We supply driverless transport systems to warehouses and factories, and our customers want heavy floor pallets moved between stations without a driver. We need a driverless low-lift pallet truck that we can sell as part of those systems.

1. Volume is 600 trucks a year, in the middle of the market on price.
2. It carries 3000 kg with the load centre 600 mm from the fork heel, and up to 100 mm off the centre line.
3. Pallets are 1200 x 1000 mm, entered from the 1000 mm end. The deck's underside is 100 mm above the floor. The openings lie between 100 and 400 mm to each side of the centre line, with free floor under them. At least 1050 mm of the pallet's length must be supported.
4. It raises the fork surface to at least 180 mm, with the load level, in at most 4 s.
5. It drives at 1.4 m/s or more with the full load, on smooth, level indoor concrete. It turns within a radius of 1500 mm.
6. Largest size is 1800 mm long, 1100 mm wide and 2200 mm high. Mass is at most 850 kg with battery.
7. It finds its way without floor marks, with loads reaching 1700 mm above the floor.
8. People walk in the same aisles. Safety is to ISO 3691-4, in both directions of travel, with an emergency stop in reach on either side.
9. It works 7 hours on a charge at 48 V. It recharges unattended within 3 hours, at a station on its right side.
10. One fitter with hand tools and a hoist can reach the wheels and the battery.
11. The maker is a steel fabricator with a machine shop. Plate and sheet come in inch thicknesses, and large injection moulds can't be paid for at this volume.

# The design

**What the load asks**

The payload weighs 3000 x 9.81 = 29.4 kN. I put the drive wheel 240 mm ahead of the fork heel and the fork rollers 875 mm behind it, a wheelbase of 1115 mm.

- Rollers, lowered: 29.4 x 840/1115 = 22.2 kN, or 11.1 kN a fork.
- Drive wheel: 29.4 x 275/1115 = 7.3 kN of payload. Even with the truck's whole 7.4 kN at this end, less 2.2 kN on the casters, it stays below 12.5 kN.
- A load 100 mm aside puts 345/490 = 70 % on one fork.

**Layout and main choices**

| Question | Chosen | Rejected, and why |
|---|---|---|
| Carrying the load | Rollers in the fork tips | Counterbalance: with 750 mm left ahead of the heel it needs 3000 x 600/750 = 2400 kg, against 850 kg allowed |
| Steering | One steered drive wheel | Two fixed wheels driven at different speeds: with fixed fork rollers they share no turning centre |
| Raising the tips | Push rods from the heel | A cylinder in each fork: 49 kN at 140 bar needs a 67 mm bore, and the fork has 52 mm of height inside |
| Traction motor | Upright, fixed to the body | Motor turning with the wheel: its power, brake and encoder leads would flex through 190° |
| Navigation | Lidar on a post | Lidar on the body: the load hides everything astern |
| Large covers | Vacuum-formed ABS | Injection moulding: tools too dear. Folded steel: can't follow the curved nose |

Two sprung casters, 594 mm apart beside the drive wheel, steady the body. They press with only 1.1 kN each, so the drive wheel keeps its grip. A load 100 mm aside has its centre only 245 x 840/1115 - 100 = 85 mm inside the line from drive wheel to rollers, so the speed allowed in bends must still be worked out.

**Lifting heel and tip together**

One cylinder raises the heel by 125 mm. Two upper links and two rockers form a parallelogram that keeps the heel upright. Each rocker also pushes a rod under its fork, which swings a roller arm down. Rollers and heel rise alike within 1 mm.

Because the whole load rises by the stroke, the cylinder carries its weight wherever it stands. With about 0.2 t of moving steel that is 31.5 kN. A 60 mm bore has 2827 mm², so the pressure is 111 bar. The relief valve opens at 140 bar, or 39.6 kN. The pump's 7 l/min gives 41 mm/s, so a lift takes 3.0 s. A check valve holds the load, and the forks fall by gravity.

The rod is worst loaded with the forks down: 11.1 x 140/32 = 49 kN, or about 51 kN with the fork frame's share. A bush of 25 x 35 mm then bears 58 MPa, against 140 allowed. With the load aside I estimate 77 kN and 88 MPa. The rod is cut from 38 mm plate and tapers to 21 mm in height near the tip, to clear the fork's top. I estimate that it buckles at 230 kN. A torsion tube of 54 x 11 mm ties both rockers, so that a load aside doesn't cock the links. A left- and right-hand adjuster in each rod levels the tips.

**Forks that fit the pallet**

Each fork is a folded channel 210 mm wide, from 6.35 mm plate, with two 12.7 mm stiffeners. Lowered, its top is at 75 mm, 25 mm under the deck. The forks lie 140 to 350 mm from the centre line, inside the openings. Two 72 mm rollers on a rocking bogie share each fork's load, about 6 kN each, or 9 kN with the load aside; that their tyres bear this at full speed isn't shown yet, and must be run.

Both walls of a fork run to its tip in one fold. A tip 18 mm narrower would enter a little more easily, but its inner wall would hang on a butt seam. That may see 240 MPa with a quarter of the load on the pallet's last board, lift after lift. The plain channel has a section modulus of 11 400 mm³ there, and the board's middle is 150 mm further on. Even with the load aside it sees 0.7 x 7.4 kN x 150/11 400 = 68 MPa, and about 100 MPa across the service hole.

The low fork leaves little room below. The lugs round the arm pins clear the floor by 5 mm when lowered, and the channel clears it by 17 mm.

**Drive and steering**

| Axis | Needed | Given |
|---|---|---|
| Traction | 3750 kg x 9.81 x 2 % rolling resistance = 0.74 kN | 9.5 N m x 22 x 0.95 = 199 N m; over a 115 mm radius, 1.7 kN |
| Steering, standing | 0.7 friction x 12.5 kN x 75/4 mm = 164 N m | 1.27 N m x 215 x 0.85 = 232 N m |
| Lift | 31.5 kN, plus friction to be measured | 39.6 kN at relief |

At 3000 rpm the 230 mm wheel runs at 1.6 m/s. The wheel is rated at 15 kN and its gearbox at 16 kN. The gearbox hangs in a four-point slewing bearing. Bearing and both motors sit on one machined plate, screwed under two ledges so that no weld disturbs their seats. A dog and two posts stop the steering at ±95°.

**Seeing people and loads**

The lidar's optics start at 1918 mm, above the tallest load. Four 9.5 mm rods guard it and cast narrow shadows. Two corner scanners look through a slot 115 to 161 mm above the floor, and a switch edge surrounds the nose below them. The scanners don't see astern between the flanks, so each fork tip has an ultrasonic sensor and a switch edge. The 280 mm between the forks, and 150 mm of load outside each, have no edge: either the sensors are shown to find a leg there, or a rear scanner must be added.

Forks first, the truck may do 0.3 m/s while 400 mm are clear. The spring brake gives 16 x 22/0.115 = 3.1 kN, or 0.8 m/s² laden. With 0.15 s of delay the truck stops in 45 + 55 = 100 mm. Nearer than 400 mm it creeps at 0.05 m/s. The tip edges have 15 mm of overtravel, and from that speed the spring brake alone needs 7.5 + 1.6 = 9 mm, which leaves room for a longer delay. From 0.1 m/s it would need 15 + 6 = 21 mm. Entering a pallet therefore takes 24 s, not 12. Nose first, from 1.6 m/s, the same brake needs 0.24 + 1.6 = 1.8 m, which the scanners' fields must cover.

**Pieces and processes at 600 a year**

| Pieces | Material | Process, and what it asks |
|---|---|---|
| Body and heel plates | S355 | Plasma or laser, welded; the linkage's pin holes reamed in line afterwards |
| Forks | S355 | Laser, folded at 11 mm inside radius; holes near bends drilled later |
| Rockers, roller arms | 42CrMo4 | Investment casting, quenched and tempered; bores finished last |
| Push rods | S355 | Plasma from plate; eyes honed |
| Pins, steering gears | 42CrMo4 | Turned; pins hardened and ground, gears hobbed |
| Cylinder | S355 barrel, C45 rod, cast iron piston and gland | Turned; barrel honed, rod ground and chromed |
| Load rollers | S355 core, polyurethane tyre | Turned, then overmoulded |
| Post | S235 | Square tube, sawn and welded |
| Cover, kick band, band, deck | ABS, 4 mm | Vacuum-formed, routed |
| Screen housing, grips | ABS | Small injection moulds |
| Control panel | Aluminium 5052 | Laser; bare, to earth and cool the units |

Drive unit, slewing bearing, power pack, battery, casters, sensors and controllers are bought.

**Cables and charging**

Head cables run inside the post's uprights. Three cables a side cross to the moving forks in a hanging loop. The hydraulic hose keeps a 75 mm bend radius. Two copper strips on the right flank, looking toward the forks, take the charging current, and a contactor cuts off the positive one until docking. Looking toward the nose that is the left flank, so the buyer must confirm the side.

**Assembly and service**

Body frame, fork frame and post are welded and coated first. Linkages are pinned on the bench and fitted into the forks. Cylinder and drive go into the body, then the two frames are pinned together. Electrics, post and covers follow.

To reach the drive wheel, the cover comes off first. Two screws then free the skirt, which is lifted over the switch edge. With the cover off, the battery slides 160 mm forward on rails and hangs from its eye. A caster shim comes out for every 3 mm that the drive tyre wears; if that is forgotten, the casters take load from the drive wheel.

**Check against the brief**

| Need | Verdict |
|---|---|
| 1. Volume, price | Processes suit 600 a year; not costed |
| 2. 3000 kg, 100 mm aside | Not yet: the arm pins' bushes pass their limits; then to be tested |
| 3. Pallet entry and support | Met: 25 mm spare height, 1200 mm of steel fork |
| 4. 180 mm, level, 4 s | Met: 200 mm, level within 1 mm by its geometry, 3.0 s |
| 5. Speed, turning | Met: 1.6 m/s; √(1285² + 180²) = 1300 mm |
| 6. Size, mass | Met: 1640 x 990 x 1990 mm, 10 mm longer with the forks raised; 750 kg |
| 7. Navigation over loads | Height met: 1918 mm; navigation to be tested |
| 8. ISO 3691-4, stops | A stop on each side; at creep speed the truck stops in 9 of the tip edges' 15 mm; cover astern and speed in bends still open; standard to be tested |
| 9. 7 h, 3 h charge | To be tested: 48 V x 80 Ah/7 h leaves 550 W on average; charging needs 27 A. Driving laden takes 0.74 kN x 1.6 m/s = 1.2 kW at the wheel, so the buyer must give the share of driving time; charging side to be confirmed |
| 10. Access | Met: two skirt screws at the drive wheel, roller axles 94 mm below the raised forks' lugs, 48 kg battery drawn out 160 mm |
| 11. Shop limits | Met: steel plate and sheet in inch and gauge sizes, 1.9 to 38.1 mm; no large injection mould |

One weak spot in the linkage holds up the release. The arm pins' bushes are pressed hard at their edges, by estimate up to 244 MPa with a centred load against 280 at rest and 140 when swinging, and must bed in. With the load 100 mm aside they may pass both limits. Their bores must be eased where the bent pin presses: spread evenly, even √(77² + 18²) = 79 kN over 2 x 25 x 20 mm is only 79 MPa.

The model below doesn't have the eased bores yet. Before its release, the arm pin's bend must be worked out, fork tips, rollers and bushes run with the load 100 mm aside, a stop measured on the spring brake alone, and the cover astern and the speed in bends settled.

design.py (build123d, millimetres) builds the pieces and their assembly, and ends with product, the parts list, where each made piece names the folder of its shop programs. Its other words: bodies: what moves as one, the first standing still; joins: how the copies of a body hold; joints: a tree, each at 0 in the pose drawn; stops: copies that meet at the end of a range; loops: pins that close a linkage; couples: gears, screws, belts and cables; rolls: how it runs on the floor; cables: drawn only; order: each copy with the way it comes from, and how far; show: about six seconds of the product at work; along: threaded on before the wire is fixed; carries: the load of its use; yearly: how many are made in a year; spec: the ratings, loads, sizes and flows of such a product; drives: what moves each axis; tools: tool points with their payload; unit: two parts of one bought reducer or screw. Part 1 of 5:

FILE: design.py
"""Driverless low-lift pallet truck, 3000 kg. The forks point along +x from their heel at x = 0; the charging flank is -y."""

import math
from functools import cache

from build123d import *


LENGTH, WIDTH, HEIGHT = 1640, 990, 1990
T2, T3, T5, T6, T8, T10, T13, T16, T19, T25, T38 = 1.9, 3.04, 4.76, 6.35, 7.94, 9.53, 12.7, 15.88, 19.05, 25.4, 38.1  # stock sheet and plate
SIDES = (-1, 1)
CLEAR = {3: 3.4, 4: 4.5, 5: 5.5, 6: 6.6, 8: 9, 10: 11, 12: 13.5}  # clearance holes of metric screws
PITCH = {3: 0.5, 4: 0.7, 5: 0.8, 6: 1, 8: 1.25, 10: 1.5, 12: 1.75, 16: 2}
SUNK_HEAD, LEAD_IN = 2.24, 1  # ISO 10642 head, in screw diameters; chamfer of a pin's hole
EDGE_BREAK = 0.3  # open cut edges of the large plates are ground off by so much at 45 degrees, and small pieces are tumbled
WASHER, RIVET_NUT = (6.4, 18, 1.6), (6, 9, 14)  # bore, outside and length: ISO 7093 M6, and a flush M6 rivet nut
GROMMET_HOLE, LEAD_HOLE, LOOP_D, HOSE_HOLE_D, HARNESS_D = 20, 17, 24, 40, 64  # ways for cables and hose

# Forks: they enter a 1200 x 1000 pallet
FORK_LENGTH, FORK_WIDTH, FORK_SPAN, FORK_TOP, STROKE = 1230, 210, 700, 75, 125
FORK_Y = (FORK_SPAN - FORK_WIDTH) / 2
FORK_BOTTOM, LUG_BOTTOM, FORK_BEND = 17, 5, 11  # the tightest bend that this plate bears
FORK_END, TOE = 1200, 12
ARM_WINDOW, ROD_NOTCH, ROLLER_WINDOW, WINDOW_WIDTH, NOTCH_WIDTH = (652, 765), 622, (797, 958), 128, 44
SERVICE_HOLE, SERVICE_D = (978, 39), 25  # drilled after bending with the largest drill
TIP_Z, TIP_LEAD_Y = (FORK_BOTTOM + FORK_TOP - T6) / 2, 40
TIP_SCREWS = [(x, TIP_Z + dz) for x in (1117, 1143) for dz in (-9, 9)]  # clear of the bend
CLIP_SCREWS = [(x, 50) for x in (480, 700, 945)]
STIFFENER_END, STIFFENER_TOP, STIFFENER_BEVEL = 958, 57, 5.5  # bevelled from both sides, it is welded right through to the heel plate
TIP_NOSE, TIP_HORN = FORK_END + 6, (14, 26)  # the ultrasonic sensor sits behind the switch edge's travel, and sounds through a horn in it
HEEL_HALF, HEEL_TOP, TOWER_HALF = 400, 555, 95
CHEEK_TOP, CHEEK_RELIEF = 130, 2  # the torch leaves a round corner, which is relieved for the cheek's square edge
PALLET_SENSORS = [(s * 335, 115) for s in SIDES]
FORK_CABLES, FORK_CABLE_HOLE, FORK_CABLE_D = [(s * (FORK_Y - 66), 41) for s in SIDES], 13, 3.5

# Lift linkage, (x, z) with the forks lowered: a parallelogram at the heel, and a push rod to each roller arm
ROCKER_PIN, ARM_PIN = (-80, 85), (735, 22)
BODY_PIN, HEEL_EYE, TIP_EYE, BOGIE_PIN = (-240, 160), (-114, 48), (722, 54), (875, 36)
LINK_RISE, LINK_Y, LINK_GAP = 400, 188, 28
LINK_BODY_PIN, LINK_FORK_PIN = (BODY_PIN[0], BODY_PIN[1] + LINK_RISE), (ROCKER_PIN[0], ROCKER_PIN[1] + LINK_RISE)
LINK_LENGTH, ROD_SPAN = math.dist(BODY_PIN, ROCKER_PIN), math.dist(HEEL_EYE, TIP_EYE)
PIN_D, BUSH_D, SMALL_PIN_D, SMALL_BUSH_D, PIN_PLAY = 25, 28, 20, 23, 0.04  # wrapped bushes to ISO 3547
WEB_IN, WEB_OUT = LINK_Y - LINK_GAP / 2 - T16, LINK_Y + LINK_GAP / 2 + T16
CLEVIS = LINK_GAP + 2 * T16
ROCKER_HUB, MID_CHEEK_Y = (LINK_Y - 13, FORK_Y + 34), FORK_Y + 35
ROD_GAP, EAR, EYE_R, EYE_SHANK, EYE_REACH, HUB_ROOM = 40, 14, 17.5, 28, 58, 2
ROD_CLEVIS = ROD_GAP + 2 * EAR
ROD_TOP, ROD_BOTTOM, ROD_NECK = 14, -18, 21  # a rod pushes with 51 kN at the rated load, with 77 if that stands 100 mm aside, and buckles at 230
ROD_THREAD, ROD_ENGAGED, ROD_NUT, ADJUSTER_HEX, ADJUSTER_NECK = 20, 19, (30, 10), (23.812, 12), 3  # M20 x 1.5; hexagons across flats and long
ARM_HUB_R, ARM_BOSS_R, ARM_WAIST_R, ARM_BORE, ARM_HALF, ARM_CHEEK = 16.5, 18, 15, 26, 85, (65.5, 79.5)
ROCKER_BUSH, EYE_BUSH, ARM_BUSH = 40, 35, 20  # lengths of the greased bushes, which bear 45, 58 and 52 MPa at the rated load, and 68, 88 and 79 if it stands 100 mm aside
TORSION_D, TORSION_WALL, TORSION_HALF = 53.975, 11.112, 120  # ties the rockers: 0.96 kN m and 0.2 degrees if the rated load stands 100 mm aside
CRANK, CRANK_R, BOSS_X, BOSS_R, CRANK_PIN_D = 24, 36, -53, 18, 16  # a crank at each end of that tube reaches past the rocker's lug to a boss on its arm
CRANK_PINS, CRANK_SCREWS, CRANK_THREAD = [(BOSS_X, z) for z in (-12, 48)], [(BOSS_X, z) for z in (8, 28)], 24  # the spring pins carry the torque, 16 kN each
BOSS_FACE = TORSION_HALF + CRANK
NIPPLE_THREAD, ROCKER_NIPPLE_Y, ARM_NIPPLE = 6, FORK_Y - 13, (6, -48, 20)  # each feeds the room between two bushes
ROLLER_D, ROLLER_WIDTH, ROLLER_PITCH, CORE_D, BOGIE_Y = 72, 96, 96, 58, 52
BEARING_D, BEARING_WIDTH = 47, 14  # 6204-2RS
ROLL_PIN_D, STIFFENER_Y = 5, FORK_WIDTH / 2 - T6 - T13 / 2
FORK_LOCK = 20  # a punch reaches this spring pin from below only: it is short enough to be driven wholly into the arm pin

# Body frame
NOSE = FORK_LENGTH - LENGTH
SIDE, SEAM, BACK = 450, -160, -55
BULKHEAD_X, INSIDE = BACK - T25, SIDE - T19
BASE_Z = 25
BASE_TOP = BASE_Z + T16
TOP, EAVE, RIDGE_Y = 1110, 1066, 350
ROOF_SLOPE = (TOP - EAVE) / (SIDE - RIDGE_Y)
FRONT, FACET_Y, FACET_SLOPE, GUARD_Y, SKIRT_TOP, SLOT_TOP, PILLAR_HALF = -388, 176, 1 / 3, 371, 115, 161, 90
BUMPER_DEPTH, BUMPER_HEIGHT, BUMPER_END = FRONT - NOSE, 30, -125
LOOP_HOLES, LOOP_CLIP, LOOP_CLIP_SCREWS = [(s * 78, 520) for s in SIDES], (104, 180), [(0, s * 13) for s in SIDES]  # for the forks' cables
ROCKER_ROOM, LINK_ROOM, RAM_SLOT = 285, (448, 680), (52, 360, 925)  # openings for the moving fork frame, with 25 mm left for fingers above it
SHELF_Z, CASTER_SHELF_Z, PANEL_X = 328, 200, -200
SHELF_TOP = SHELF_Z + T19
HOSE_HOLE, HARNESS_HOLE, BUMPER_LEAD = (-116, 414), (-130, 975), (-170, 52)
PANEL_SEAM, HOIST_AT, HOIST_THREAD = 233, (-112, 1020), 16  # eye bolts take the place of the two plugs to hoist the truck
TOP_SCREWS, SIDE_SCREW = [(BACK - T25 / 2, s * y) for s in SIDES for y in (372, 422)], (-149, 1020)  # the side screw blanks the hole for an optional bracket
SKIRT_SCREW = (350, 70)  # (y, z): the skirt comes off to reach the drive wheel
SCANNER, SCANNER_HALF, SCANNER_SCREWS, SCANNER_FOOT_SCREWS = (-262, 418), 30, ((0, -20), (0, 20)), ((48, -16), (48, 16))
LINER = ((FRONT + 10, PILLAR_HALF - 10), (SCANNER[0] - 4.5, GUARD_Y - 1))  # 13 mm behind the beam that grazes the pillar, so the two scanners' fields meet at the bumper
HOOD_Z, HOOD_SCREWS = 168, [(-192, 192), (-176, 192)]
CASTER, CASTER_D, CASTER_TRAIL, CASTER_CROWN, CASTER_SHIMS = (-240, 297), 80, 26, 105, 2  # a shim comes out for every 3 mm that the drive tyre wears
CASTER_TOP = CASTER_SHELF_Z - CASTER_SHIMS * T3
CASTER_BOLTS = [(a * 40, b * 38) for a in SIDES for b in SIDES]

# Steered drive wheel
STEER_X, WHEEL_D, WHEEL_WIDTH = -240, 230, 75
HELICAL_RATIO, BEVEL_RATIO, LAYSHAFT_Y = 2.75, 8, 72
MODULE, RING_TEETH, PINION_TEETH, GEAR_FACE, BACKLASH, STEER_GEARBOX = 2, 123, 20, 22, 0.2, 35
RING_Z, RING_BORE, SLEW_D, SLEW_HEIGHT, SLEW_SEAT = 278, 100, 214, 37, 3
SLEW_Z = RING_Z + GEAR_FACE
DRIVE_PLATE_Z, DRIVE_PLATE_HALF = SLEW_Z + SLEW_HEIGHT - SLEW_SEAT, 152
DRIVE_PLATE_TOP = DRIVE_PLATE_Z + T19
MOTOR_D, MOTOR_LENGTH, MOTOR_PILOT, MOTOR_SHAFT = 160, 210, 80, 22
STEER_ANGLE, STEER_NOSE, STEER_SHAFT, KEY = -50, 52, 16, 5  # key to DIN 6885


def polar(radius, angle):
    return radius * math.cos(math.radians(angle)), radius * math.sin(math.radians(angle))


PINION_AT = polar(MODULE * (RING_TEETH + PINION_TEETH) / 2, STEER_ANGLE)
SLEW_SCREWS = [polar(96, 22.5 + 45 * k) for k in range(8)]
RING_SCREWS = [polar(68, 22.5 + 45 * k) for k in range(8)]
MOTOR_SCREWS = [polar(122, a) for a in (30, 150, 210, 330)]
STEER_SCREWS = [(a * 27, b * 27) for a in SIDES for b in SIDES]
WHEEL_SCREWS = [polar(43, 90 + 72 * k) for k in range(5)]
MESH_GUARD = Pos(*PINION_AT) * Rot(0, 0, STEER_ANGLE)  # x points away from the steering axis
GUARD_SCREWS = [(-14, s * 37) for s in SIDES]
LEDGE_SCREWS, LEDGE_Y = (-58, -12, 34), 140
PLATE_SCREWS = [(x, s * LEDGE_Y) for s in SIDES for x in LEDGE_SCREWS]
STEER_RANGE, DOG_R, DOG_HALF, STOP_R, STOP_D = 95, 115, 9, 118, 20  # a dog on the ring gear, DOG_HALF degrees to each side, runs between two posts
STOP_POSTS = [polar(STOP_R, 180 + s * (STEER_RANGE + DOG_HALF + math.degrees(math.asin(STOP_D / 2 / STOP_R)))) for s in SIDES]
DOG_SCREWS = (174.5, 185.5)  # degrees round the steering axis
SENSOR_GAP = 1.5
ZERO_SENSOR, ZERO_Z = polar(DOG_R, 180), SLEW_Z + T13 + SENSOR_GAP  # straight ahead, the dog stands under it
ANGLE_SENSOR, ANGLE_Z = polar(MODULE * RING_TEETH / 2, 45), SLEW_Z + SENSOR_GAP  # it counts the ring gear's teeth

# Lift cylinder, measured along it from its lower pin; port G1/4
RAM_X, RAM_Z, RAM_LENGTH = -100, 388, 355
FOOT_GAP = 4  # running gap between the welded ram foot and the ring gear, which turns under it
BORE, HEAD_BORE, BARREL_D, RAM_ROD_D, RAM_GAP = 60, 62, 73.025, 45, 47
CAP_START, BARREL_START, PISTON_START, PISTON_LENGTH, BARREL_END = 32, 72, 92, 36, 299  # the piston stays 20 mm clear of the weld
WELD_ROOT, WELD_BEVEL = 0.8, 4.4  # root face and bevel of barrel and base: a V of 75 degrees, backed by the base's spigot
GLAND_START, GLAND_THREAD, GLAND_GRIP, PISTON_THREAD = PISTON_START + PISTON_LENGTH + STROKE, 66, 18, 20
PORT_Z, PORT_D, PORT_PITCH, PORT_FACE, PORT_FACE_D = 47, 13.157, 1.337, 33.5, 25  # spot face to ISO 1179-1
UNION_THREAD, UNION_END, HOSE_END = 14, 17, 58  # 24 degree cone union 8L to ISO 8434-1, M14 x 1.5; lengths from the port's face
CROSS_WAY, VENT_Z, VENT_THREAD = (84, 6), GLAND_START + 7, 6
PISTON_SEAL_Z, GUIDE_RING_Z, HEAD_SEAL_Z, ROD_SEAL_Z, WIPER_Z, GLAND_END = 110, (98, 122), GLAND_START + 17, 284, 302, 309
CUP, GUIDE_RING = (50, 8), (56.9, 4)  # root diameter and length of the U-cup (ISO 5597) and of a guide ring (ISO 10766)

# Covers
WALL, DRAFT, GAP = 4, 1, 0.5
STRAP, STRAP_Y, STRAP_X = (40, 50, 3), (-220, 0, 220), -225  # across the seam of cover and kick band
NOSE_R, CORNER_R, BAND_FRONT, BAND_CORNER_R = 1150, 70, -364, 100
KICK_EDGE = [(-400, SLOT_TOP), (-296, 166, 60), (SEAM, 233)]  # edges in side view, (x, z, corner radius)
COVER_EDGE = [(-400, 237), (-305, 245, 200), (SEAM, 300)]
BAND_EDGE = [(-400, 953), (-285, 961, 150), (SEAM, 1006)]
DECK_EDGE = [(-400, 998), (-290, 1009, 150), (SEAM, 1053)]
BAND_STEP = [(288, 981), (324, 959)]  # (y, z): the band is narrow between its two screws
SHOULDER, BROW = (926, 960), (954, 980)  # heights between which the cover leans in to the band
RECESS_DEPTH, RECESS_HALF, RECESS_BOTTOM, RECESS_BLEND = 16, 320, 285, 115
COVER_SCREW_X, COVER_SCREW_Z = -178, (312, 673, 980)
GRIP_X, GRIP_Z, GRIP_SIZE, GRIP_DEPTH, GRIP_WALL = -188, 796, (28, 196), 16, 2
BAND_SCREW, BAND_BAR_X = (340, 984), -296
DECK_RIM, DECK_RISE, DECK_SLOPE, WELL_HALF, WELL_Z = 1019, 0.75, 0.42, 181, 1022
DECK_SHELF_TOP = WELL_Z - WALL
DECK_SCREWS = [(x, s * 150) for x in (-275, -200) for s in SIDES]
STOP_AT, STOP_SINK, BUTTON_X, BUTTON_Y, PANEL_HOLE = (-208, 396), 8, -212, (208, 252, 296), 22.5  # 22 mm controls to IEC 60947-5-1

# Screen, in its own plane
SCREEN_AT, SCREEN_TILT, BEZEL, GLASS, SCREEN_BACK, SCREEN_WALL = (-269, 1158), 22, (350, 255, 26), (266, 152), (304, 226, 64), 3
BEZEL_SCREWS = [(a * 161, b * 85) for a in SIDES for b in SIDES]
BRACKET_SCREWS, SCREEN_CABLE = [(s * 50, v) for s in SIDES for v in (48, 92)], (0, 40)

# Post and sensor head
TUBE, TUBE_WALL, TUBE_R, BAR, POST_Y, POST_TOP, POST_MITRE = 63.5, 3.175, 4, 38.1, 95, 1842, 33  # nearest stock tubes
POST_X, POST_FOOT, BAR_Z = SEAM + TUBE / 2, TOP + T8, 1338
UPRIGHT_Y = POST_Y + TUBE / 2
FOOT_SCREWS = [(x, s * y) for x, y in ((-96, 60), (-146, 60)) for s in SIDES]
POST_WAYS, POST_WAY_D = [(POST_X, k * UPRIGHT_Y) for k in (-1, 0, 1)], 40  # for cables
LAMP_Z, LAMP = 1575, (46, 400)
OPTION_HOLES = [(a * 18, z) for a in SIDES for z in (BAR_Z - 34, BAR_Z + 34, 1575)]  # in the uprights' inner walls, for optional sensors
CARRIER_SCREWS, LAMP_SCREWS = [(a * 18, b * 213) for a in SIDES for b in SIDES], [(0, -150), (0, 150)]
HEAD_HALF, HEAD_FRONT, HEAD_DEPTH, HEAD_BEND, HEAD_PANEL_X, HEAD_BOTTOM, HEAD_SHELF_Z, LIDAR_Z = 84, -262, 57.15, 10, -238, 1592, 1793, 1858
HEAD_SCREWS, HEAD_CABLE_Z = [(s * UPRIGHT_Y, z) for s in SIDES for z in (1700, 1775)], 1740
HEAD_SHELF_PLAY = 0.6  # a side, between the legs of the bent frame
HEAD_HOLES = [(-248, 1783), (-234, 1770), (-234, 1725), (-248, 1709)]  # for optional cameras
LIDAR_X, CAGE, CAGE_ROD_D, CAGE_THREAD = -210, (146, 178), 9.525, 10  # rods of the nearest stock bar
CAGE_RODS = [(a * 62, b * 78) for a in SIDES for b in SIDES]
LEVEL_POSTS = [(x, s * 65) for x in (-14, 30) for s in SIDES]
LIDAR_SCREWS, LIDAR_CABLE = [(a * 30, b * 28) for a in SIDES for b in SIDES], (0, 0)
SPOT_X, CAMERA_X, CAMERA_SCREWS, CAMERA_FOOT = -251, SEAM + BAR / 2, [(0, s * 54) for s in SIDES], 3
ANTENNA = (-90, -228)

# Charging contacts
CHARGE_AT, CHARGE_BLOCK, STRIP, STRIP_Z, STRIP_SINK = (-168, 406), (156, 86, 22), (140, 22.225), 24, 3
STRIP_SCREWS, BLOCK_SCREWS, TERMINAL = (-46, 0, 46), (-46, 46), (10, 32)
CHARGE_LEAD_X = STRIP_SCREWS[-1]  # the last screw of a strip holds the terminal of its lead

# Battery, power pack and controls
BATTERY = (212, 160, 575)
BATTERY_AT = (BULKHEAD_X - BATTERY[0] / 2, -322)
BATTERY_FEET, BATTERY_EARS = [(-BATTERY[0] / 2 - 12, y) for y in (48, 70)], [(s * 55, BATTERY[2] + 18) for s in SIDES]
RAIL, RAIL_WALL, RAIL_X, RAIL_STOP = 19.05, 3.175, (-280, -130), (-272, 7.5)  # drawn out 160 mm to the stop screws, the battery has its eye clear for a hoist
RAIL_Y = BATTERY[1] / 2 + 1
RAIL_SCREWS = [(RAIL_STOP[0], BATTERY_AT[1] + s * (RAIL_Y + RAIL_STOP[1])) for s in SIDES]
PLUG_AT, PLUG, PLUG_NOSE = (-BATTERY[0] / 2 - 13, 4, 350), (26, 66, 70), (18, 54, 20)  # on the battery's front
PUMP_AT, PUMP_SCREWS = (335, 600), (-41, 41)
PANEL_Z, CABLE_WINDOW, WINDOW_SIZE = (655, 996), (2, 859), (80, 24)
PANEL_SCREWS = [(s * (WEB_OUT - T16 / 2), z) for s in SIDES for z in (690, 980)]
BOARD_AT, BOARD, STANDOFF = (120, 722), (120, 80), 12
BOARD_SCREWS = [(a * 55, b * 35) for a in SIDES for b in SIDES]
BOARD_OUTPUTS = ["lowering valve", "pump relay", "charge contactor", "left lamp", "right lamp", "spot lamp", "speaker"]
BOARD_SENSORS = ["lowered", "raised", "left pallet", "right pallet"]
BOARD_PLUGS = {  # middle of each socket on the IO board
    **{name: (-27 + 12 * k, 33) for k, name in enumerate(BOARD_OUTPUTS)}, **{name: (-40 + 20 * k, -33) for k, name in enumerate(BOARD_SENSORS)},
    "supply": (-41, 33), "bus": (-50, -14), "left buttons": (48, 0), "right buttons": (48, -16),
}
UNITS = {  # centre (y, z), size (across, high, deep), and whether it is screwed to the panel or to the bulkhead
    "Traction drive": ((-122, 770), (150, 200, 72), "panel"),
    "Steering drive": ((2, 760), (70, 160, 95), "panel"),
    "Network switch": ((122, 820), (140, 76, 40), "panel"),
    "Computer": ((112, 932), (170, 120, 58), "panel"),
    "Safety controller": ((-30, 935), (90, 112, 80), "panel"),
    "Converter": ((-142, 935), (110, 112, 50), "panel"),
    "Main fuse": ((246, 905), (44, 112, 60), "bulkhead"),
    "Main contactor": ((304, 905), (56, 112, 60), "bulkhead"),
    "Fuse block": ((392, 905), (64, 130, 40), "bulkhead"),
    "Charge contactor": ((-320, 1040), (56, 110, 44), "bulkhead"),
}
SOCKETS = {  # rows from the top, each from right to left; names in capitals are studs, whose cable lugs stand in insulating boots
    "Traction drive": [["B-", "CHARGE-", "PUMP-", "B+"], ["battery", "converter -", "brake", "encoder", "key", "safe off", "bus", "steering -"], ["U", "V", "W"]],
    "Steering drive": [["safe off", "key", "feed"], ["return", "bus out", "bus in"], ["SERVO"]],
    "Network switch": [["supply", "computer", "antenna", "camera", "lidar"]],
    "Computer": [["supply", "safety", "drives", "board", "switch", "display"]],
    "Safety controller": [["supply", "right stop", "right scanner", "left stop", "left scanner", "computer"], ["bumper", "valve in", "relay in", "valve", "relay", "contactor"],
                          ["brake in", "brake", "right tip", "left tip"], ["traction", "right edge", "steering", "zero", "encoder", "angle", "left edge"]],
    "Converter": [["board", "switch", "computer", "safety"], ["return", "feed"]],
    "Main fuse": [["IN"], ["OUT"]],
    "Main contactor": [["IN", "LIVE"], ["coil"], ["OUT", "SWITCHED"]],
    "Fuse block": [["LIVE", "CHARGE"], ["converter", "traction key", "steering key", "steering", "key switch"], ["SWITCHED", "PUMP"]],
    "Charge contactor": [["OUT"], ["coil"], ["IN"]],
}
SOCKET, BOOT = (9, 8), (16, 22)  # diameter and length
UNIT_FLANGE, SPEAKER_AT, SPEAKER_SCREWS = 4, (-275, 290), ((0, -42), (0, 42))
FLAG, FLAG_AT, FLAG_GAP = (T19, T25, 24), (120, 538), 2.5  # a steel block on the heel plate, which stands before one inductive switch at each end of the stroke
LIFT_SENSORS, SHELF_HOLE = [(FLAG_AT[0], FLAG_AT[1] + rise) for rise in (-6, STROKE + 6)], (-100, 420)
HEEL_SHIFT = math.sqrt(LINK_LENGTH**2 - (ROCKER_PIN[1] + STROKE - BODY_PIN[1]) ** 2) + BODY_PIN[0] - ROCKER_PIN[0]  # how far the links carry the raised heel aft
LIFT_SENSOR_X = [shift - T25 - FLAG[0] - FLAG_GAP for shift in (0, HEEL_SHIFT)]


# ---------------------------------------------------------------- sketches and features


def plan_view(z):
    return Plane.XY.offset(z)


def side_view(y):
    """Sketch plane in (x, z); it extrudes toward -y."""
    return Plane.XZ.offset(-y)


def end_view(x):
    """Sketch plane in (y, z); it extrudes toward +x."""
    return Plane.YZ.offset(x)


def outline(corners):
    """A face from corners (u, v), or (u, v, radius) where a corner is rounded."""
    points = [Vector(*c[:2]) for c in corners]
    if sum(a.X * b.Y - b.X * a.Y for a, b in zip(points, points[1:] + points[:1])) < 0:
        corners, points = corners[::-1], points[::-1]
    arcs = []
    for k, here in enumerate(points):
        radius = corners[k][2] if len(corners[k]) > 2 else 0
        back, on = (points[k - 1] - here).normalized(), (points[(k + 1) % len(points)] - here).normalized()
        half = math.radians(back.get_angle(on)) / 2
        leg = radius / math.tan(half)
        arcs.append((here + back * leg, here + (back + on).normalized() * (radius / math.sin(half) - radius), here + on * leg) if radius else (here,))
    edges = []
    for arc, following in zip(arcs, arcs[1:] + arcs[:1]):
        if len(arc) == 3:
            edges.append(Edge.make_three_point_arc(*arc))
        if (following[0] - arc[-1]).length > 1e-6:
            edges.append(Edge.make_line(arc[-1], following[0]))
    return Face(Wire(edges))


def rectangle(u0, u1, v0, v1, radius=0):
    return outline([(u0, v0, radius), (u1, v0, radius), (u1, v1, radius), (u0, v1, radius)])


def centred(across, high, radius=0, at=(0, 0)):
    return rectangle(at[0] - across / 2, at[0] + across / 2, at[1] - high / 2, at[1] + high / 2, radius)


def disc(d, at=(0, 0)):
    return Face(Wire.make_circle(d / 2, Plane((*at, 0))))


def hexagon(across_flats):
    return outline([polar(across_flats / math.sqrt(3), 60 * k) for k in range(6)])


def mirrored(half, axis):
    """The corners of a symmetric outline, from those of one half."""
    return half + [(*(-v if k == axis else v for k, v in enumerate(c[:2])), *c[2:]) for c in half[::-1]]


def lever(a, ra, b, rb):
    """Two round ends joined by their tangents."""
    along = math.degrees(math.atan2(b[1] - a[1], b[0] - a[0]))
    spread = math.degrees(math.acos((ra - rb) / math.dist(a, b)))
    first = [shifted(a, polar(ra, along + turn)) for turn in (spread, 180, -spread)]
    second = [shifted(b, polar(rb, along + turn)) for turn in (-spread, 0, spread)]
    return Face(Wire([Edge.make_three_point_arc(*first), Edge.make_line(first[2], second[0]), Edge.make_three_point_arc(*second), Edge.make_line(second[2], first[0])]))


def folded(path, thickness, radius):
    """The section of a sheet that is folded along path. The metal lies to the left, and each bend has that inside radius."""
    points = [Vector(*p) for p in path]
    ways = [(b - a).normalized() for a, b in zip(points, points[1:])]
    near, far = [], []
    for p, before, after in zip(points, ways[:1] + ways, ways + ways[-1:]):
        turn, middle = before.cross(after).Z, (before + after).normalized()
        q = p + Vector(-middle.Y, middle.X) * (thickness / middle.dot(after))
        radii = (0, 0) if abs(turn) < 1e-9 else (radius + thickness, radius) if turn > 0 else (radius, radius + thickness)
        near.append((p.X, p.Y, radii[0]))
        far.append((q.X, q.Y, radii[1]))
    return outline(near + far[::-1])


def shifted(point, by, times=1):
    return tuple(a + times * b for a, b in zip(point, by))


def pattern(centre, offsets):
    return [shifted(centre, o) for o in offsets]


def pad(plane, sketch, amount):
    extrude(plane * sketch, amount=amount)


def pocket(plane, sketch, amount):
    extrude(plane * sketch, amount=amount, mode=Mode.SUBTRACT)


def keep(plane, sketch, amount):
    extrude(plane * sketch, amount=amount, mode=Mode.INTERSECT)


def holes(plane, centres, d, depth):
    extrude([plane * disc(d, c) for c in centres], amount=depth, mode=Mode.SUBTRACT)


def spin(profile, plane=Plane.XY, mode=Mode.ADD):
    """Revolves a profile (radius, height) about the plane's normal."""
    revolve(plane.location * (Plane.XZ * outline(profile)), Axis(plane.origin, plane.z_dir), mode=mode)


def sunk_holes(plane, centres, d, depth):
    """Countersunk clearance holes, down from the plane."""
    head, bore = SUNK_HEAD * d / 2, CLEAR[d] / 2
    for c in centres:
        spin([(0, 0), (head, 0), (bore, bore - head), (bore, -depth), (0, -depth)], plane.shift_origin(plane.from_local_coords(c)), Mode.SUBTRACT)


def seats(plane, centres, d, depth, lead=LEAD_IN):
    """Reamed holes with a lead-in at both ends."""
    for c in centres:
        spin([(0, 0), (d / 2 + lead, 0), (d / 2, lead), (d / 2, depth - lead), (d / 2 + lead, depth), (0, depth)], plane.shift_origin(plane.from_local_coords(c)), Mode.SUBTRACT)


def blind_thread(d, length, pitch=None):
    """A tapped hole as (radius, depth), with the tap drill's run-on and point."""
    pitch = pitch or PITCH[d]
    core = round(d - pitch + 0.01, 1) / 2
    return [(d / 2, 0), (d / 2, length), (core, length), (core, length + 3 * pitch), (0, length + 3 * pitch + 0.6 * core)]


def tapped_holes(plane, centres, d, length, pitch=None):
    for c in centres:
        spin([(0, 0), *[(r, -depth) for r, depth in blind_thread(d, length, pitch)]], plane.shift_origin(plane.from_local_coords(c)), Mode.SUBTRACT)


def ring(bore, outside, start, end, lead=0):
    """The profile of a plain ring or disc, with its outer edges chamfered."""
    rim = [(outside / 2 - lead, start), (outside / 2, start + lead), (outside / 2, end - lead), (outside / 2 - lead, end)] if lead else [(outside / 2, start), (outside / 2, end)]
    return [(bore / 2, start), *rim, (bore / 2, end)]


def groove(at, width, rim, root):
    return [(rim, at - width / 2), (root, at - width / 2), (root, at + width / 2), (rim, at + width / 2)]


def turned(profile):
    with BuildPart() as piece:
        spin(profile)
    return piece.part


def other_hand(piece):
    with BuildPart() as twin:
        mirror(piece, about=Plane.XZ)
    return twin.part


def gear_outline(teeth):
    """Involute teeth of 20 degrees, the first one centred on +x."""
    pitch = MODULE * teeth / 2
    base, root, tip = pitch * math.cos(math.radians(20)), pitch - 1.25 * MODULE, pitch + MODULE
    involute = lambda r: math.degrees(math.tan(a := math.acos(min(base / r, 1))) - a)
    half = lambda r: math.degrees((math.pi * MODULE - BACKLASH) / 4 / pitch) + involute(pitch) - involute(r)
    foot, step = max(base, root + 0.1 * MODULE), 360 / teeth
    flank = [(root, half(foot) + math.degrees(0.04 * MODULE / root)), (foot, half(foot)), (pitch, half(pitch)), (tip, half(tip))]
    edges = []
    for k in range(teeth):
        up, down = [polar(r, k * step - a) for r, a in flank], [polar(r, k * step + a) for r, a in flank[::-1]]
        edges += [Edge.make_line(*up[:2]), Edge.make_three_point_arc(*up[1:]), Edge.make_line(up[3], down[0]), Edge.make_three_point_arc(*down[:3]),
                  Edge.make_line(*down[2:]), Edge.make_line(down[3], polar(root, (k + 1) * step - flank[0][1]))]
    return Face(Wire(edges))


# ---------------------------------------------------------------- covers


def nose_plan(lean=0, inset=0, proud=0):
    """The nose from above: a front arc, two corners and drafted flanks. lean is 0 at the cover and 1 at the band."""
    front, corner = FRONT + lean * (BAND_FRONT - FRONT), CORNER_R + lean * (BAND_CORNER_R - CORNER_R)
    centre, out, along = Vector(front + NOSE_R, 0), Vector(*polar(1, 90 + DRAFT)), Vector(*polar(1, DRAFT))
    offset = Vector(SEAM, SIDE + proud) - out * corner - centre
    knee = centre + offset - along * (offset.dot(along) + math.sqrt((NOSE_R - corner) ** 2 - offset.dot(out) ** 2))
    radial, r = (knee - centre).normalized(), corner - inset
    half = [knee + radial * r, knee + (radial + out).normalized() * r, knee + out * r, Vector(SEAM, SIDE + proud - inset / out.Y)]
    twin = [Vector(p.X, -p.Y) for p in half]
    return Face(Wire([Edge.make_three_point_arc(half[0], (front + inset, 0), twin[0]), Edge.make_three_point_arc(*twin[:3]), Edge.make_line(*twin[2:]),
                      Edge.make_line(twin[3], half[3]), Edge.make_line(half[3], half[2]), Edge.make_three_point_arc(*half[2::-1])]))


def nose_x(y, front=FRONT):
    return front + NOSE_R - math.sqrt(NOSE_R**2 - y**2)


def below(edge, rise=0):
    """All that lies under an edge given in side view."""
    corners = [(x, z + rise, *r) for x, z, *r in edge]
    with BuildPart() as room:
        pad(side_view(WIDTH / 2), outline([(NOSE - 60, 0), (NOSE - 60, corners[0][1]), *corners, (SEAM + 20, corners[-1][1]), (SEAM + 20, 0)]), WIDTH)
    return room.part


def below_band(rise=0):
    (y0, z0), (y1, z1) = BAND_STEP
    step = lambda dz: outline(mirrored([(y1 + 50, z1 - 30), (y1 + 50, z1 - 5 + dz + rise), (y1, z1 + dz + rise, 20), (y0, z0 + dz + rise, 20)], 0))
    with BuildPart() as room:
        add(below(BAND_EDGE, rise))
        loft([end_view(NOSE - 50) * step(-3), end_view(BAND_BAR_X) * step(1.5)])
    return room.part


def leaning(heights, lean, inset):
    """A body that narrows from outside the cover to the band between two heights."""
    low, high = (z - 0.35 * inset for z in heights)
    run = high - low
    levels = [(100, -0.25), (low - run / 4, -0.25), (high - run / 6, lean * 5 / 6), (heights[1] + run / 5, lean), (TOP, lean)]
    with BuildPart() as body:
        loft([Pos(0, 0, z) * nose_plan(s, inset, proud=2) for z, s in levels], ruled=True)
    return body.part


def recess(inset):
    """The scoop that forms the broad panel, with soft sides and a soft lower end."""
    ys = [(RECESS_HALF + 25) * k / 12 for k in range(-12, 13)]
    floor = [Vector(nose_x(y) + inset + RECESS_DEPTH * (1 - (y / RECESS_HALF) ** 8), y) for y in ys]
    front = [Vector(NOSE - 40, p.Y) for p in (floor[-1], floor[0])]
    section = Face(Wire([Edge.make_spline(floor), Edge.make_line(floor[-1], front[0]), Edge.make_line(*front), Edge.make_line(front[1], floor[0])]))
    rise = lambda z: RECESS_DEPTH * max(0, 1 + (RECESS_BOTTOM - z) / RECESS_BLEND) ** 3
    with BuildPart() as scoop:
        loft([Pos(-rise(z), 0, z) * section for z in range(RECESS_BOTTOM - 20, 1060, 30)])
    return scoop.part


@cache
def cover_body(inset=0):
    """The cover's outside as one solid, or with an inset the room inside it."""
    with BuildPart() as body:
        pad(plan_view(200), nose_plan(0, inset), 830)
        add(recess(inset), mode=Mode.SUBTRACT)
        add(leaning(BROW, 0.975, inset), mode=Mode.INTERSECT)
        for s in SIDES:
            facet = Plane((nose_x(337), s * 337, SHOULDER[0]), z_dir=(-0.63, s * 0.55, 0.55)).offset(-inset)
            wedge = Solid.extrude(facet * centred(800, 800), facet.z_dir * 400) & Solid.make_box(200, 220, 200, Plane((SEAM - 205, s * 350 - 110, 850)))
            add(wedge - leaning(SHOULDER, 1, inset), mode=Mode.SUBTRACT)
    return body.part


def cover_openings(side):
    """The grip's slot and the screw holes of one flank."""
    with BuildPart() as cores:
        flank = side_view(side * (SIDE - 10))
        extrude(flank * centred(*GRIP_SIZE, 5, (GRIP_X, GRIP_Z)), amount=-side * 90)
        extrude([flank * disc(CLEAR[6], (COVER_SCREW_X, z)) for z in COVER_SCREW_Z], amount=-side * 90)
    return cores.part


def make_cover():
    with BuildPart() as cover:
        add(cover_body())
        add(below_band(), mode=Mode.INTERSECT)
        add(below(COVER_EDGE), mode=Mode.SUBTRACT)
        add(cover_body(WALL), mode=Mode.SUBTRACT)
        split(bisect_by=end_view(SEAM - GAP), keep=Keep.BOTTOM)
        add([cover_openings(s) for s in SIDES], mode=Mode.SUBTRACT)
    return cover.part


def nose_prism(lean, inset=0):
    with BuildPart() as prism:
        pad(plan_view(100), nose_plan(lean, inset), TOP)
    return prism.part


def make_kick_band():
    with BuildPart() as band:
        add(nose_prism(0))
        add(below(COVER_EDGE, -0.1), mode=Mode.INTERSECT)
        add(below(KICK_EDGE, GAP), mode=Mode.SUBTRACT)
        add(nose_prism(0, WALL), mode=Mode.SUBTRACT)
        split(bisect_by=end_view(SEAM - GAP), keep=Keep.BOTTOM)
    return band.part


def make_seam_strap():
    with BuildPart() as strap:
        pad(Plane.XY, centred(*STRAP[:2], 3), STRAP[2])
    return strap.part


@cache
def band_body(inset=0):
    """The band's outside with its two screw wells, or with an inset the room inside it."""
    (y, z), r = BAND_SCREW, WASHER[1] / 2 + 1.5 + inset
    with BuildPart() as body:
        add(nose_prism(1, inset))
        for s in SIDES:
            spin([(0, 0), (r, 0, 1.5 + inset), (r + 2, 30), (0, 30)], Plane((BAND_BAR_X - WALL + inset, s * y, z), z_dir=(-1, 0, 0)), Mode.SUBTRACT)
    return body.part


def make_band():
    with BuildPart() as band:
        add(band_body())
        add(below(DECK_EDGE), mode=Mode.INTERSECT)
        add(below_band(GAP), mode=Mode.SUBTRACT)
        add(band_body(WALL), mode=Mode.SUBTRACT)
        split(bisect_by=end_view(SEAM - GAP), keep=Keep.BOTTOM)
        holes(end_view(BAND_BAR_X), [(s * BAND_SCREW[0], BAND_SCREW[1]) for s in SIDES], CLEAR[6], -WALL)
    return band.part


def deck_plane(x, y):
    """The deck's sloping top, or its side facet, at that place."""
    fall = ROOF_SLOPE * (abs(y) > RIDGE_Y)
    return Plane((x, y, TOP + DECK_SLOPE * (x - SEAM) - fall * (abs(y) - RIDGE_Y)), z_dir=(-DECK_SLOPE, math.copysign(fall, y), 1))


STOPS = [deck_plane(STOP_AT[0], s * STOP_AT[1]).offset(-STOP_SINK) for s in SIDES]
BUTTONS = [deck_plane(BUTTON_X, s * y) for s in SIDES for y in BUTTON_Y]


@cache
def deck_body(inset=0):
    """The deck's outside as one solid, or with an inset the room under it."""
    drop = inset * math.hypot(1, DECK_RISE)
    with BuildPart() as well:
        level = lambda z, grow: plan_view(z) * rectangle(BAND_FRONT + 44 - (z - WELL_Z) - inset * math.sqrt(2), SEAM - 15 + grow, -WELL_HALF - grow, WELL_HALF + grow, 10 + inset)
        loft([level(WELL_Z - inset, 0.95 * inset), level(TOP + 10, inset + 5.5)])
        fillet(well.edges().group_by(Axis.Z)[0], 3 + inset)
    with BuildPart() as body:
        loft([Pos(0, 0, 990) * nose_plan(1, inset - 0.3), Pos(0, 0, TOP + 5) * nose_plan(1, inset + 1.9)])
        spin([(0, 900), (NOSE_R + 60, 900), (NOSE_R + 60, DECK_RIM - drop - 60 * DECK_RISE), (NOSE_R - 200, DECK_RIM - drop + 200 * DECK_RISE), (0, 1200)],
             Plane((BAND_FRONT + NOSE_R, 0, 0)), Mode.INTERSECT)
        for facet in (deck_plane(BUTTON_X, 0), *(deck_plane(STOP_AT[0], s * STOP_AT[1]) for s in SIDES)):
            split(bisect_by=facet.offset(-inset), keep=Keep.BOTTOM)
        for seat in STOPS:
            spin([(0, -inset), (31 + inset / 2, -inset, 2 + inset), (45 + inset / 2, 20 - inset), (0, 20 - inset)], seat, Mode.SUBTRACT)
        add(well.part, mode=Mode.SUBTRACT)
    return body.part


def under_deck_rim():
    return below(DECK_EDGE, GAP) & nose_prism(1, -5) - nose_prism(1, 12)


def make_deck():
    with BuildPart() as deck:
        add(deck_body())
        add(under_deck_rim(), mode=Mode.SUBTRACT)
        add(deck_body(WALL), mode=Mode.SUBTRACT)
        split(bisect_by=end_view(SEAM - GAP), keep=Keep.BOTTOM)
        holes(plan_view(WELL_Z), DECK_SCREWS, CLEAR[6], -WALL)
        for seat in STOPS + BUTTONS:
            holes(seat, [(0, 0)], PANEL_HOLE, -2 * WALL)
    return deck.part


def round_into_flange(cup, top, wall):
    """Rounds the corner where a moulded cup meets its flange: by half a wall inside, and by one wall more outside."""
    for z, radius in ((top - wall, wall / 2), (top, 1.5 * wall)):
        flange = cup.faces().filter_by(Plane.XY).filter_by_position(Axis.Z, z - 0.1, z + 0.1)[0]
        fillet(flange.inner_wires().sort_by(SortBy.LENGTH)[-1].edges(), radius)


def grip_body(inset):
    across, high = (v + 2 * (GRIP_WALL - inset) for v in GRIP_SIZE)
    with BuildPart() as body:
        extrude(centred(across, high, 7 - inset), amount=inset - GRIP_DEPTH, taper=7)
        fillet(body.edges().group_by(Axis.Z)[0], 1.5 * GRIP_WALL - inset)
    return body.part


def make_grip():
    with BuildPart() as grip:
        add(grip_body(0))
        extrude(centred(GRIP_SIZE[0] + 14, GRIP_SIZE[1] + 14, 10), amount=-GRIP_WALL)
        add(grip_body(GRIP_WALL), mode=Mode.SUBTRACT)
        round_into_flange(grip, 0, GRIP_WALL)
    return grip.part


# ---------------------------------------------------------------- screen: x across, y up its face, z toward the reader

SCREEN = Plane((SCREEN_AT[0], 0, SCREEN_AT[1]), x_dir=(0, -1, 0), z_dir=(-math.cos(math.radians(SCREEN_TILT)), 0, math.sin(math.radians(SCREEN_TILT))))


def bezel_body(inset):
    across, high, deep = BEZEL
    section = lambda shrink: centred(across - 2 * shrink, high - 2 * shrink, 24 - shrink)
    with BuildPart() as body:
        extrude(plan_view(-deep) * section(inset), amount=deep - inset, taper=2)
        fillet(body.edges().group_by(Axis.Z)[-1], 7 - inset)
    return body.part


def make_bezel():
    with BuildPart() as bezel:
        add(bezel_body(0))
        add(bezel_body(SCREEN_WALL), mode=Mode.SUBTRACT)
        extrude(plan_view(-SCREEN_WALL) * centred(*GLASS, 2), amount=SCREEN_WALL, taper=-20, mode=Mode.SUBTRACT)
        for at in BEZEL_SCREWS:
            spin([(3.5, -SCREEN_WALL), (3.2, SCREEN_WALL - BEZEL[2]), (1.45, SCREEN_WALL - BEZEL[2]), (1.3, -SCREEN_WALL)], Plane((*at, 0)))
    return bezel.part


def screen_back_body(inset):
    across, high, deep = SCREEN_BACK
    with BuildPart() as body:
        extrude(plan_view(SCREEN_WALL - BEZEL[2]) * centred(across - 2 * inset, high - 2 * inset, 22 - inset), amount=BEZEL[2] - SCREEN_WALL - deep + inset, taper=2)
        fillet(body.edges().group_by(Axis.Z)[0], 6 - inset)
    return body.part


def make_screen_back():
    floor = -SCREEN_BACK[2]
    with BuildPart() as back:
        add(screen_back_body(0))
        pad(plan_view(-BEZEL[2]), centred(BEZEL[0] - 7, BEZEL[1] - 7, 20.5), SCREEN_WALL)
        add(screen_back_body(SCREEN_WALL), mode=Mode.SUBTRACT)
        round_into_flange(back, SCREEN_WALL - BEZEL[2], SCREEN_WALL)
        for at in BRACKET_SCREWS:  # bosses for heat-set inserts
            spin([(0, floor), (6.2, floor), (6, floor + 10), (0, floor + 10)], Plane((*at, 0)))
        holes(plan_view(floor), BRACKET_SCREWS, 6, 10)
        holes(plan_view(floor), [SCREEN_CABLE], GROMMET_HOLE + 7, SCREEN_WALL)
        holes(plan_view(-BEZEL[2]), BEZEL_SCREWS, 4, SCREEN_WALL)
    return back.part


def make_screen_bracket():
    with BuildPart() as bracket:
        rear = -SCREEN_BACK[2]
        pad(side_view(104), folded([(POST_Y, rear - 95), (POST_Y, rear), (-POST_Y, rear), (-POST_Y, rear - 95)], T3, 3), 104)
        edge = SCREEN.to_local_coords(Vector(SEAM + 30, 0, POST_FOOT + 12))
        upright, level = polar(200, SCREEN_TILT), polar(200, 90 + SCREEN_TILT)
        corner = (edge.Y, edge.Z)
        keep(end_view(-POST_Y), outline([corner, shifted(corner, upright), (200, 0), (-100, 0), shifted(corner, level, 0.4)]), 2 * POST_Y)
        holes(plan_view(rear), BRACKET_SCREWS, CLEAR[5], -T3)
        holes(plan_view(rear), [SCREEN_CABLE], GROMMET_HOLE, -T3)
    return bracket.part


# ---------------------------------------------------------------- post and sensor head


def tube_section(size):
    return centred(size, size, TUBE_R) - centred(size - 2 * TUBE_WALL, size - 2 * TUBE_WALL, TUBE_R - TUBE_WALL)


def make_post_foot():
    with BuildPart() as foot:
        pad(Plane.XY, rectangle(SEAM, BACK - 8, -POST_Y - TUBE - 8, POST_Y + TUBE + 8, 3), T8)
        holes(Plane.XY, FOOT_SCREWS, CLEAR[8], T8)
        holes(Plane.XY, POST_WAYS, POST_WAY_D, T8)
    return foot.part


def make_upright():
    """Its outer wall, which carries the lamp, faces +y."""
    outer, inner = side_view(TUBE / 2), side_view(TUBE_WALL - TUBE / 2)
    with BuildPart() as upright:
        pad(plan_view(POST_FOOT), tube_section(TUBE), POST_TOP - POST_FOOT + 10)
        split(bisect_by=Plane((0, -TUBE / 2, POST_TOP), z_dir=(0, *polar(1, 90 - POST_MITRE))), keep=Keep.BOTTOM)
        holes(outer, pattern((0, LAMP_Z), CARRIER_SCREWS), 3, TUBE_WALL)
        holes(outer, pattern((0, LAMP_Z), [*LAMP_SCREWS, (0, 0)]), 10, TUBE_WALL)
        holes(inner, [(0, HEAD_CABLE_Z)], GROMMET_HOLE, TUBE_WALL)
        holes(inner, [(0, BAR_Z)], 25, TUBE_WALL)
        holes(inner, OPTION_HOLES, 5, TUBE_WALL)
        holes(end_view(-TUBE / 2), [(0, z) for y, z in HEAD_SCREWS if y > 0], RIVET_NUT[1], TUBE)
    return upright.part


def make_top_bar():
    with BuildPart() as bar:
        pad(side_view(POST_Y), tube_section(TUBE), 2 * POST_Y)
    return bar.part


def make_cross_bar():
    with BuildPart() as bar:
        pad(side_view(POST_Y), tube_section(BAR), 2 * POST_Y)
        holes(plan_view(BAR / 2), CAMERA_SCREWS, 4, -TUBE_WALL)
        holes(plan_view(BAR / 2), [(0, 0)], 10, -TUBE_WALL)
    return bar.part


def make_post_cap():
    fall = TUBE * math.tan(math.radians(POST_MITRE))
    with BuildPart() as cap:
        pad(end_view(-TUBE / 2), folded([(-POST_Y - TUBE, -fall), (-POST_Y, 0), (POST_Y, 0), (POST_Y + TUBE, -fall)], T3, 3), TUBE)
    return cap.part


def make_lamp_carrier():
    with BuildPart() as carrier:
        pad(Plane.XY, centred(TUBE - 2 * TUBE_R, LAMP[1] + 44, 4), T2)
        holes(Plane.XY, CARRIER_SCREWS, CLEAR[3], T2)
        holes(Plane.XY, LAMP_SCREWS, CLEAR[4], T2)
        holes(Plane.XY, [(0, 0)], 10, T2)
    return carrier.part


def make_head_back():
    with BuildPart() as back:
        pad(end_view(SEAM - T5), outline(mirrored([(UPRIGHT_Y + 14, 1684, 4), (UPRIGHT_Y + 14, HEAD_SHELF_Z + 11, 4), (HEAD_HALF + 4, LIDAR_Z - 4, 4)], 0)), T5)
        holes(end_view(SEAM - T5), HEAD_SCREWS, CLEAR[6], T5)
        holes(end_view(SEAM - T5), [(0, HEAD_CABLE_Z)], 50, T5)
    return back.part


def make_head_box():
    half, rear = HEAD_HALF - T3, SEAM - T5
    with BuildPart() as box:
        pad(plan_view(HEAD_BOTTOM + 15), folded([(rear, half), (HEAD_PANEL_X, half), (HEAD_PANEL_X, -half), (rear, -half)], T2, 2), HEAD_SHELF_Z - HEAD_BOTTOM - 15)
        holes(end_view(HEAD_PANEL_X), [(0, HEAD_BOTTOM + 45)], 12, T2)
        holes(end_view(HEAD_PANEL_X), [(0, HEAD_BOTTOM + 105)], 5, T2)
    return box.part


def make_head_frame():
    with BuildPart() as frame:
        path = [(-HEAD_HALF, LIDAR_Z - 1), (-HEAD_HALF, HEAD_BOTTOM), (HEAD_HALF, HEAD_BOTTOM), (HEAD_HALF, LIDAR_Z - 1)]
        pad(end_view(HEAD_FRONT), folded(path, T3, HEAD_BEND), HEAD_DEPTH)
        holes(side_view(HEAD_HALF), HEAD_HOLES, 5, 2 * HEAD_HALF)
        holes(plan_view(HEAD_BOTTOM), [(SPOT_X, 0)], CLEAR[6], T3)
    return frame.part


def make_head_gusset():
    front, rear, top = HEAD_FRONT + HEAD_DEPTH, SEAM - T5, LIDAR_Z - 1
    with BuildPart() as gusset:
        pad(side_view(T3 / 2), outline([(front, top - 48), (front, top), (rear, top), (rear, top - 14), (rear - 10, top - 14), (front + 4, top - 48)]), T3)
    return gusset.part


def make_head_shelf():
    half = HEAD_HALF - T3 - HEAD_SHELF_PLAY
    with BuildPart() as shelf:
        pad(Plane.XY, rectangle(HEAD_PANEL_X, SEAM - T5, -half, half, 2), T8)
        holes(Plane.XY, pattern((LIDAR_X, 0), LEVEL_POSTS), 5, T8)
        holes(Plane.XY, pattern((LIDAR_X, 0), [LIDAR_CABLE]), GROMMET_HOLE, T8)
    return shelf.part


LEVEL_LENGTH, CAGE_LENGTH = LIDAR_Z - HEAD_SHELF_Z - T8, HEIGHT - LIDAR_Z - 2 * T5
LEVEL_POST = ring(CLEAR[5], CAGE_ROD_D, 0, LEVEL_LENGTH, 0.5)
CAGE_ROD = [*blind_thread(4, CAGE_THREAD)[::-1], *ring(0, CAGE_ROD_D, 0, CAGE_LENGTH, 0.5)[1:-1], *[(r, CAGE_LENGTH - depth) for r, depth in blind_thread(4, CAGE_THREAD)]]


def make_level_post():
    return turned(LEVEL_POST)


def make_cage_rod():
    return turned(CAGE_ROD)


def make_lidar_plate():
    with BuildPart() as plate:
        pad(Plane.XY, centred(*CAGE, 6), T5)
        holes(Plane.XY, CAGE_RODS, CLEAR[4], T5)
        holes(Plane.XY, LEVEL_POSTS + LIDAR_SCREWS, CLEAR[5], T5)
        holes(Plane.XY, [LIDAR_CABLE], 24, T5)
    return plate.part

def make_lidar_roof():
    with BuildPart() as roof:
        pad(Plane.XY, centred(*CAGE, 6), T5)
        sunk_holes(plan_view(T5), CAGE_RODS, 4, T5)
    return roof.part


# ---------------------------------------------------------------- skirt


def facet_x(y):
    return FRONT + (y - FACET_Y) * FACET_SLOPE


def facet_plane(y, z):
    """The skirt's outer face at that place, with x level and z pointing out."""
    side, lean = math.copysign(1, y), FACET_SLOPE * (abs(y) > FACET_Y)
    return Plane((facet_x(max(abs(y), FACET_Y)), y, z), x_dir=(-side * lean, -1, 0), z_dir=(-1, side * lean, 0))


BASE_RIM = [(FRONT, FACET_Y, 8), (facet_x(WIDTH / 2 - BUMPER_DEPTH), WIDTH / 2 - BUMPER_DEPTH, 20), (BUMPER_END, WIDTH / 2 - BUMPER_DEPTH)]
SKIRT_SEATS = [facet_plane(s * SKIRT_SCREW[0], SKIRT_SCREW[1]) for s in SIDES]


def make_skirt():
    with BuildPart() as skirt:
        pad(plan_view(BASE_TOP), folded([(facet_x(GUARD_Y), GUARD_Y), (FRONT, FACET_Y), (FRONT, -FACET_Y), (facet_x(GUARD_Y), -GUARD_Y)], T6, 8), SKIRT_TOP - BASE_TOP)
        pad(end_view(FRONT), rectangle(-PILLAR_HALF, PILLAR_HALF, SKIRT_TOP, SLOT_TOP), T6)
        for seat in SKIRT_SEATS:
            holes(seat, [(0, 0)], CLEAR[8] + 1, -T6)
    return skirt.part


def make_skirt_tab(length):
    with BuildPart() as tab:
        pad(Plane.XY, outline([(-length / 2, 0), (length / 2, 0), (length / 2, 24, 9), (-length / 2, 24, 9)]), T3)
    return tab.part


def make_skirt_lug():
    with BuildPart() as lug:
        pad(Plane.XY, outline(mirrored([(15, BASE_TOP - SKIRT_SCREW[1]), (15, 14, 6)], 0)), -T10)
        holes(Plane.XY, [(0, 0)], 8, -T10)
    return lug.part


def make_left_guard():
    y = SIDE + T3
    with BuildPart() as guard:
        pad(plan_view(BASE_TOP), folded([(-182, y), (facet_x(y), y), (facet_x(GUARD_Y + 2), GUARD_Y + 2)], T3, 4), SKIRT_TOP - BASE_TOP)
        for z in (62, 90):
            pocket(facet_plane(416, z), centred(40, 11, 3), -T3)
        pocket(side_view(y), centred(44, 11, 3, (-240, 90)), T3)
    return guard.part


def make_left_liner():
    """The back wall and floor of the scanner's slot."""
    start, end = map(Vector, LINER)
    along = (end - start).normalized()
    section = Plane((start.X, start.Y, SKIRT_TOP), x_dir=(-along.Y, along.X, 0), z_dir=(along.X, along.Y, 0))
    edge = [(FRONT + T6, 0), (FRONT + T6, FACET_Y - 1), (facet_x(GUARD_Y + 1) + T6 * math.hypot(1, FACET_SLOPE), GUARD_Y + 1), (0, GUARD_Y + 1), (0, 0)]
    with BuildPart() as liner:
        pad(section, folded([(0, 52), (0, 0), (70, 0)][::-1], T2, 2), (end - start).length)
        keep(plan_view(0), outline(edge), TOP)
    return liner.part


def make_scanner_foot():
    half = SCANNER_HALF - 2
    with BuildPart() as foot:
        pad(Plane.XY, rectangle(-half, SCANNER_FOOT_SCREWS[0][0] + 9, -half, half, 6), T6)
        sunk_holes(Plane((0, 0, 0), x_dir=(1, 0, 0), z_dir=(0, 0, -1)), SCANNER_SCREWS, 5, T6)
        holes(Plane.XY, SCANNER_FOOT_SCREWS, CLEAR[6], T6)
    return foot.part


def make_left_hood():
    """Keeps drips and falling things off the scanner."""
    (x, y), rear, brim = SCANNER, HOOD_SCREWS[1][0] + 8, SIDE + 18
    with BuildPart() as hood:
        pad(end_view(PANEL_X), folded([(SIDE, HOOD_Z + 36), (SIDE, HOOD_Z), (brim, HOOD_Z)], T2, 2), rear - PANEL_X)
        pad(plan_view(HOOD_Z), outline([(PANEL_X, brim), (x - 15, brim, 10), (x - 24, y - 24, 8), (PANEL_X - 4, y - 24, 4), (PANEL_X - 4, SIDE + T2 + 4), (PANEL_X, SIDE + T2 + 4)]), T2)
        holes(side_view(SIDE + T2), HOOD_SCREWS, CLEAR[4], T2)
    return hood.part


def make_bumper():
    """A ribbed rubber switch edge, bent round the nose."""
    with BuildPart() as bumper:
        for z, high, inset in ((0, 30, 6), (1, 8, 0), (11, 8, 0), (21, 8, 0)):
            y, front = WIDTH / 2 - inset, NOSE + inset
            knee = FACET_Y + (BUMPER_DEPTH - inset) * (math.hypot(1, FACET_SLOPE) - 1) / FACET_SLOPE
            rim = [(front, knee, 30 - inset), (front + (y - knee) * FACET_SLOPE, y, 42 - inset), (BUMPER_END, y, 5)]
            pad(plan_view(BASE_Z + z), outline(mirrored(rim + BASE_RIM[::-1], 1)), high)
        for s in SIDES:
            pad(end_view(BUMPER_END), disc(12, (s * (WIDTH / 2 - 14), BASE_Z + BUMPER_HEIGHT / 2)), 22)  # end plugs
    return bumper.part


# ---------------------------------------------------------------- forks


def fork_wall(start, end, top):
    x = ARM_PIN[0]
    return outline([(start, FORK_BOTTOM), (x - 120, FORK_BOTTOM, 40), (x - 55, LUG_BOTTOM, 40), (x + 15, LUG_BOTTOM, 20), (x + 35, FORK_BOTTOM, 10), (end, FORK_BOTTOM), (end, top), (start, top)])


def toe_chamfer():
    return outline([(FORK_END - TOE - 1, FORK_BOTTOM - 1), (FORK_END + 1, FORK_BOTTOM - 1), (FORK_END + 1, FORK_BOTTOM + TOE + 1)])


def make_left_fork():
    """Its outer wall is at +y. Both walls run to the tip in one piece, so that no seam carries the pallet's last board."""
    half, window = FORK_WIDTH / 2, WINDOW_WIDTH / 2
    outer, inner, top = side_view(half), side_view(T6 - half), plan_view(FORK_TOP)
    with BuildPart() as fork:
        pad(end_view(0), folded([(half, 0), (half, FORK_TOP), (-half, FORK_TOP), (-half, 0)], T6, FORK_BEND), FORK_END)
        keep(outer, fork_wall(0, FORK_END, FORK_TOP + 1), FORK_WIDTH)
        pocket(outer, toe_chamfer(), FORK_WIDTH)
        pocket(top, outline(mirrored([(ROD_NOTCH, NOTCH_WIDTH / 2, 8), (ARM_WINDOW[0], NOTCH_WIDTH / 2, 4), (ARM_WINDOW[0], window, 10), (ARM_WINDOW[1], window, 10)], 1)), -T6)
        pocket(top, rectangle(*ROLLER_WINDOW, -window, window, 28), -T6)
        seats(outer, [ARM_PIN], PIN_D, FORK_WIDTH)
        holes(outer, [SERVICE_HOLE], SERVICE_D, T6)
        holes(outer, TIP_SCREWS, CLEAR[5], T6)
        holes(inner, TIP_SCREWS + CLIP_SCREWS, CLEAR[5], T6)
    return fork.part


def stiffener_blank():
    with BuildPart() as stiffener:
        pad(side_view(T13 / 2), fork_wall(0, STIFFENER_END, STIFFENER_TOP), T13)
        seats(side_view(T13 / 2), [ARM_PIN], PIN_D, T13)
        holes(Plane.XY, [(ARM_PIN[0], 0)], ROLL_PIN_D, STIFFENER_TOP)
        holes(side_view(T13 / 2), CLIP_SCREWS, CLEAR[5], T13)
    return stiffener.part


def make_fork_stiffener():
    with BuildPart() as stiffener:
        add(stiffener_blank())
        chamfer(stiffener.edges().filter_by(Axis.Z).group_by(Axis.X)[0], STIFFENER_BEVEL)
    return stiffener.part


TIP_HALF = (FORK_WIDTH - T2) / 2 - T6  # the bracket slides in along the outer wall, and a shim, chosen to suit, fills the rest
TIP_Y = FORK_Y + FORK_WIDTH / 2 - T6 - TIP_HALF


def make_tip_bracket():
    with BuildPart() as bracket:
        pad(plan_view(TIP_Z - 14.5), folded([(1104, -TIP_HALF), (FORK_END + 4, -TIP_HALF), (FORK_END + 4, TIP_HALF), (1104, TIP_HALF)], T6, 8), 29)
        holes(side_view(TIP_HALF), TIP_SCREWS, 5, 2 * TIP_HALF)
        holes(end_view(FORK_END + 4), [(0, TIP_Z)], 12, -T6)
        holes(end_view(FORK_END + 4), [(TIP_LEAD_Y, TIP_Z)], 8, -T6)
    return bracket.part


def make_tip_shim():
    with BuildPart() as shim:
        pad(side_view(T2 / 2), rectangle(TIP_SCREWS[0][0] - 10, TIP_SCREWS[-1][0] + 10, TIP_Z - 14.5, TIP_Z + 14.5, 3), T2)  # clear of the bend
        holes(side_view(T2 / 2), TIP_SCREWS, CLEAR[5], T2)
    return shim.part
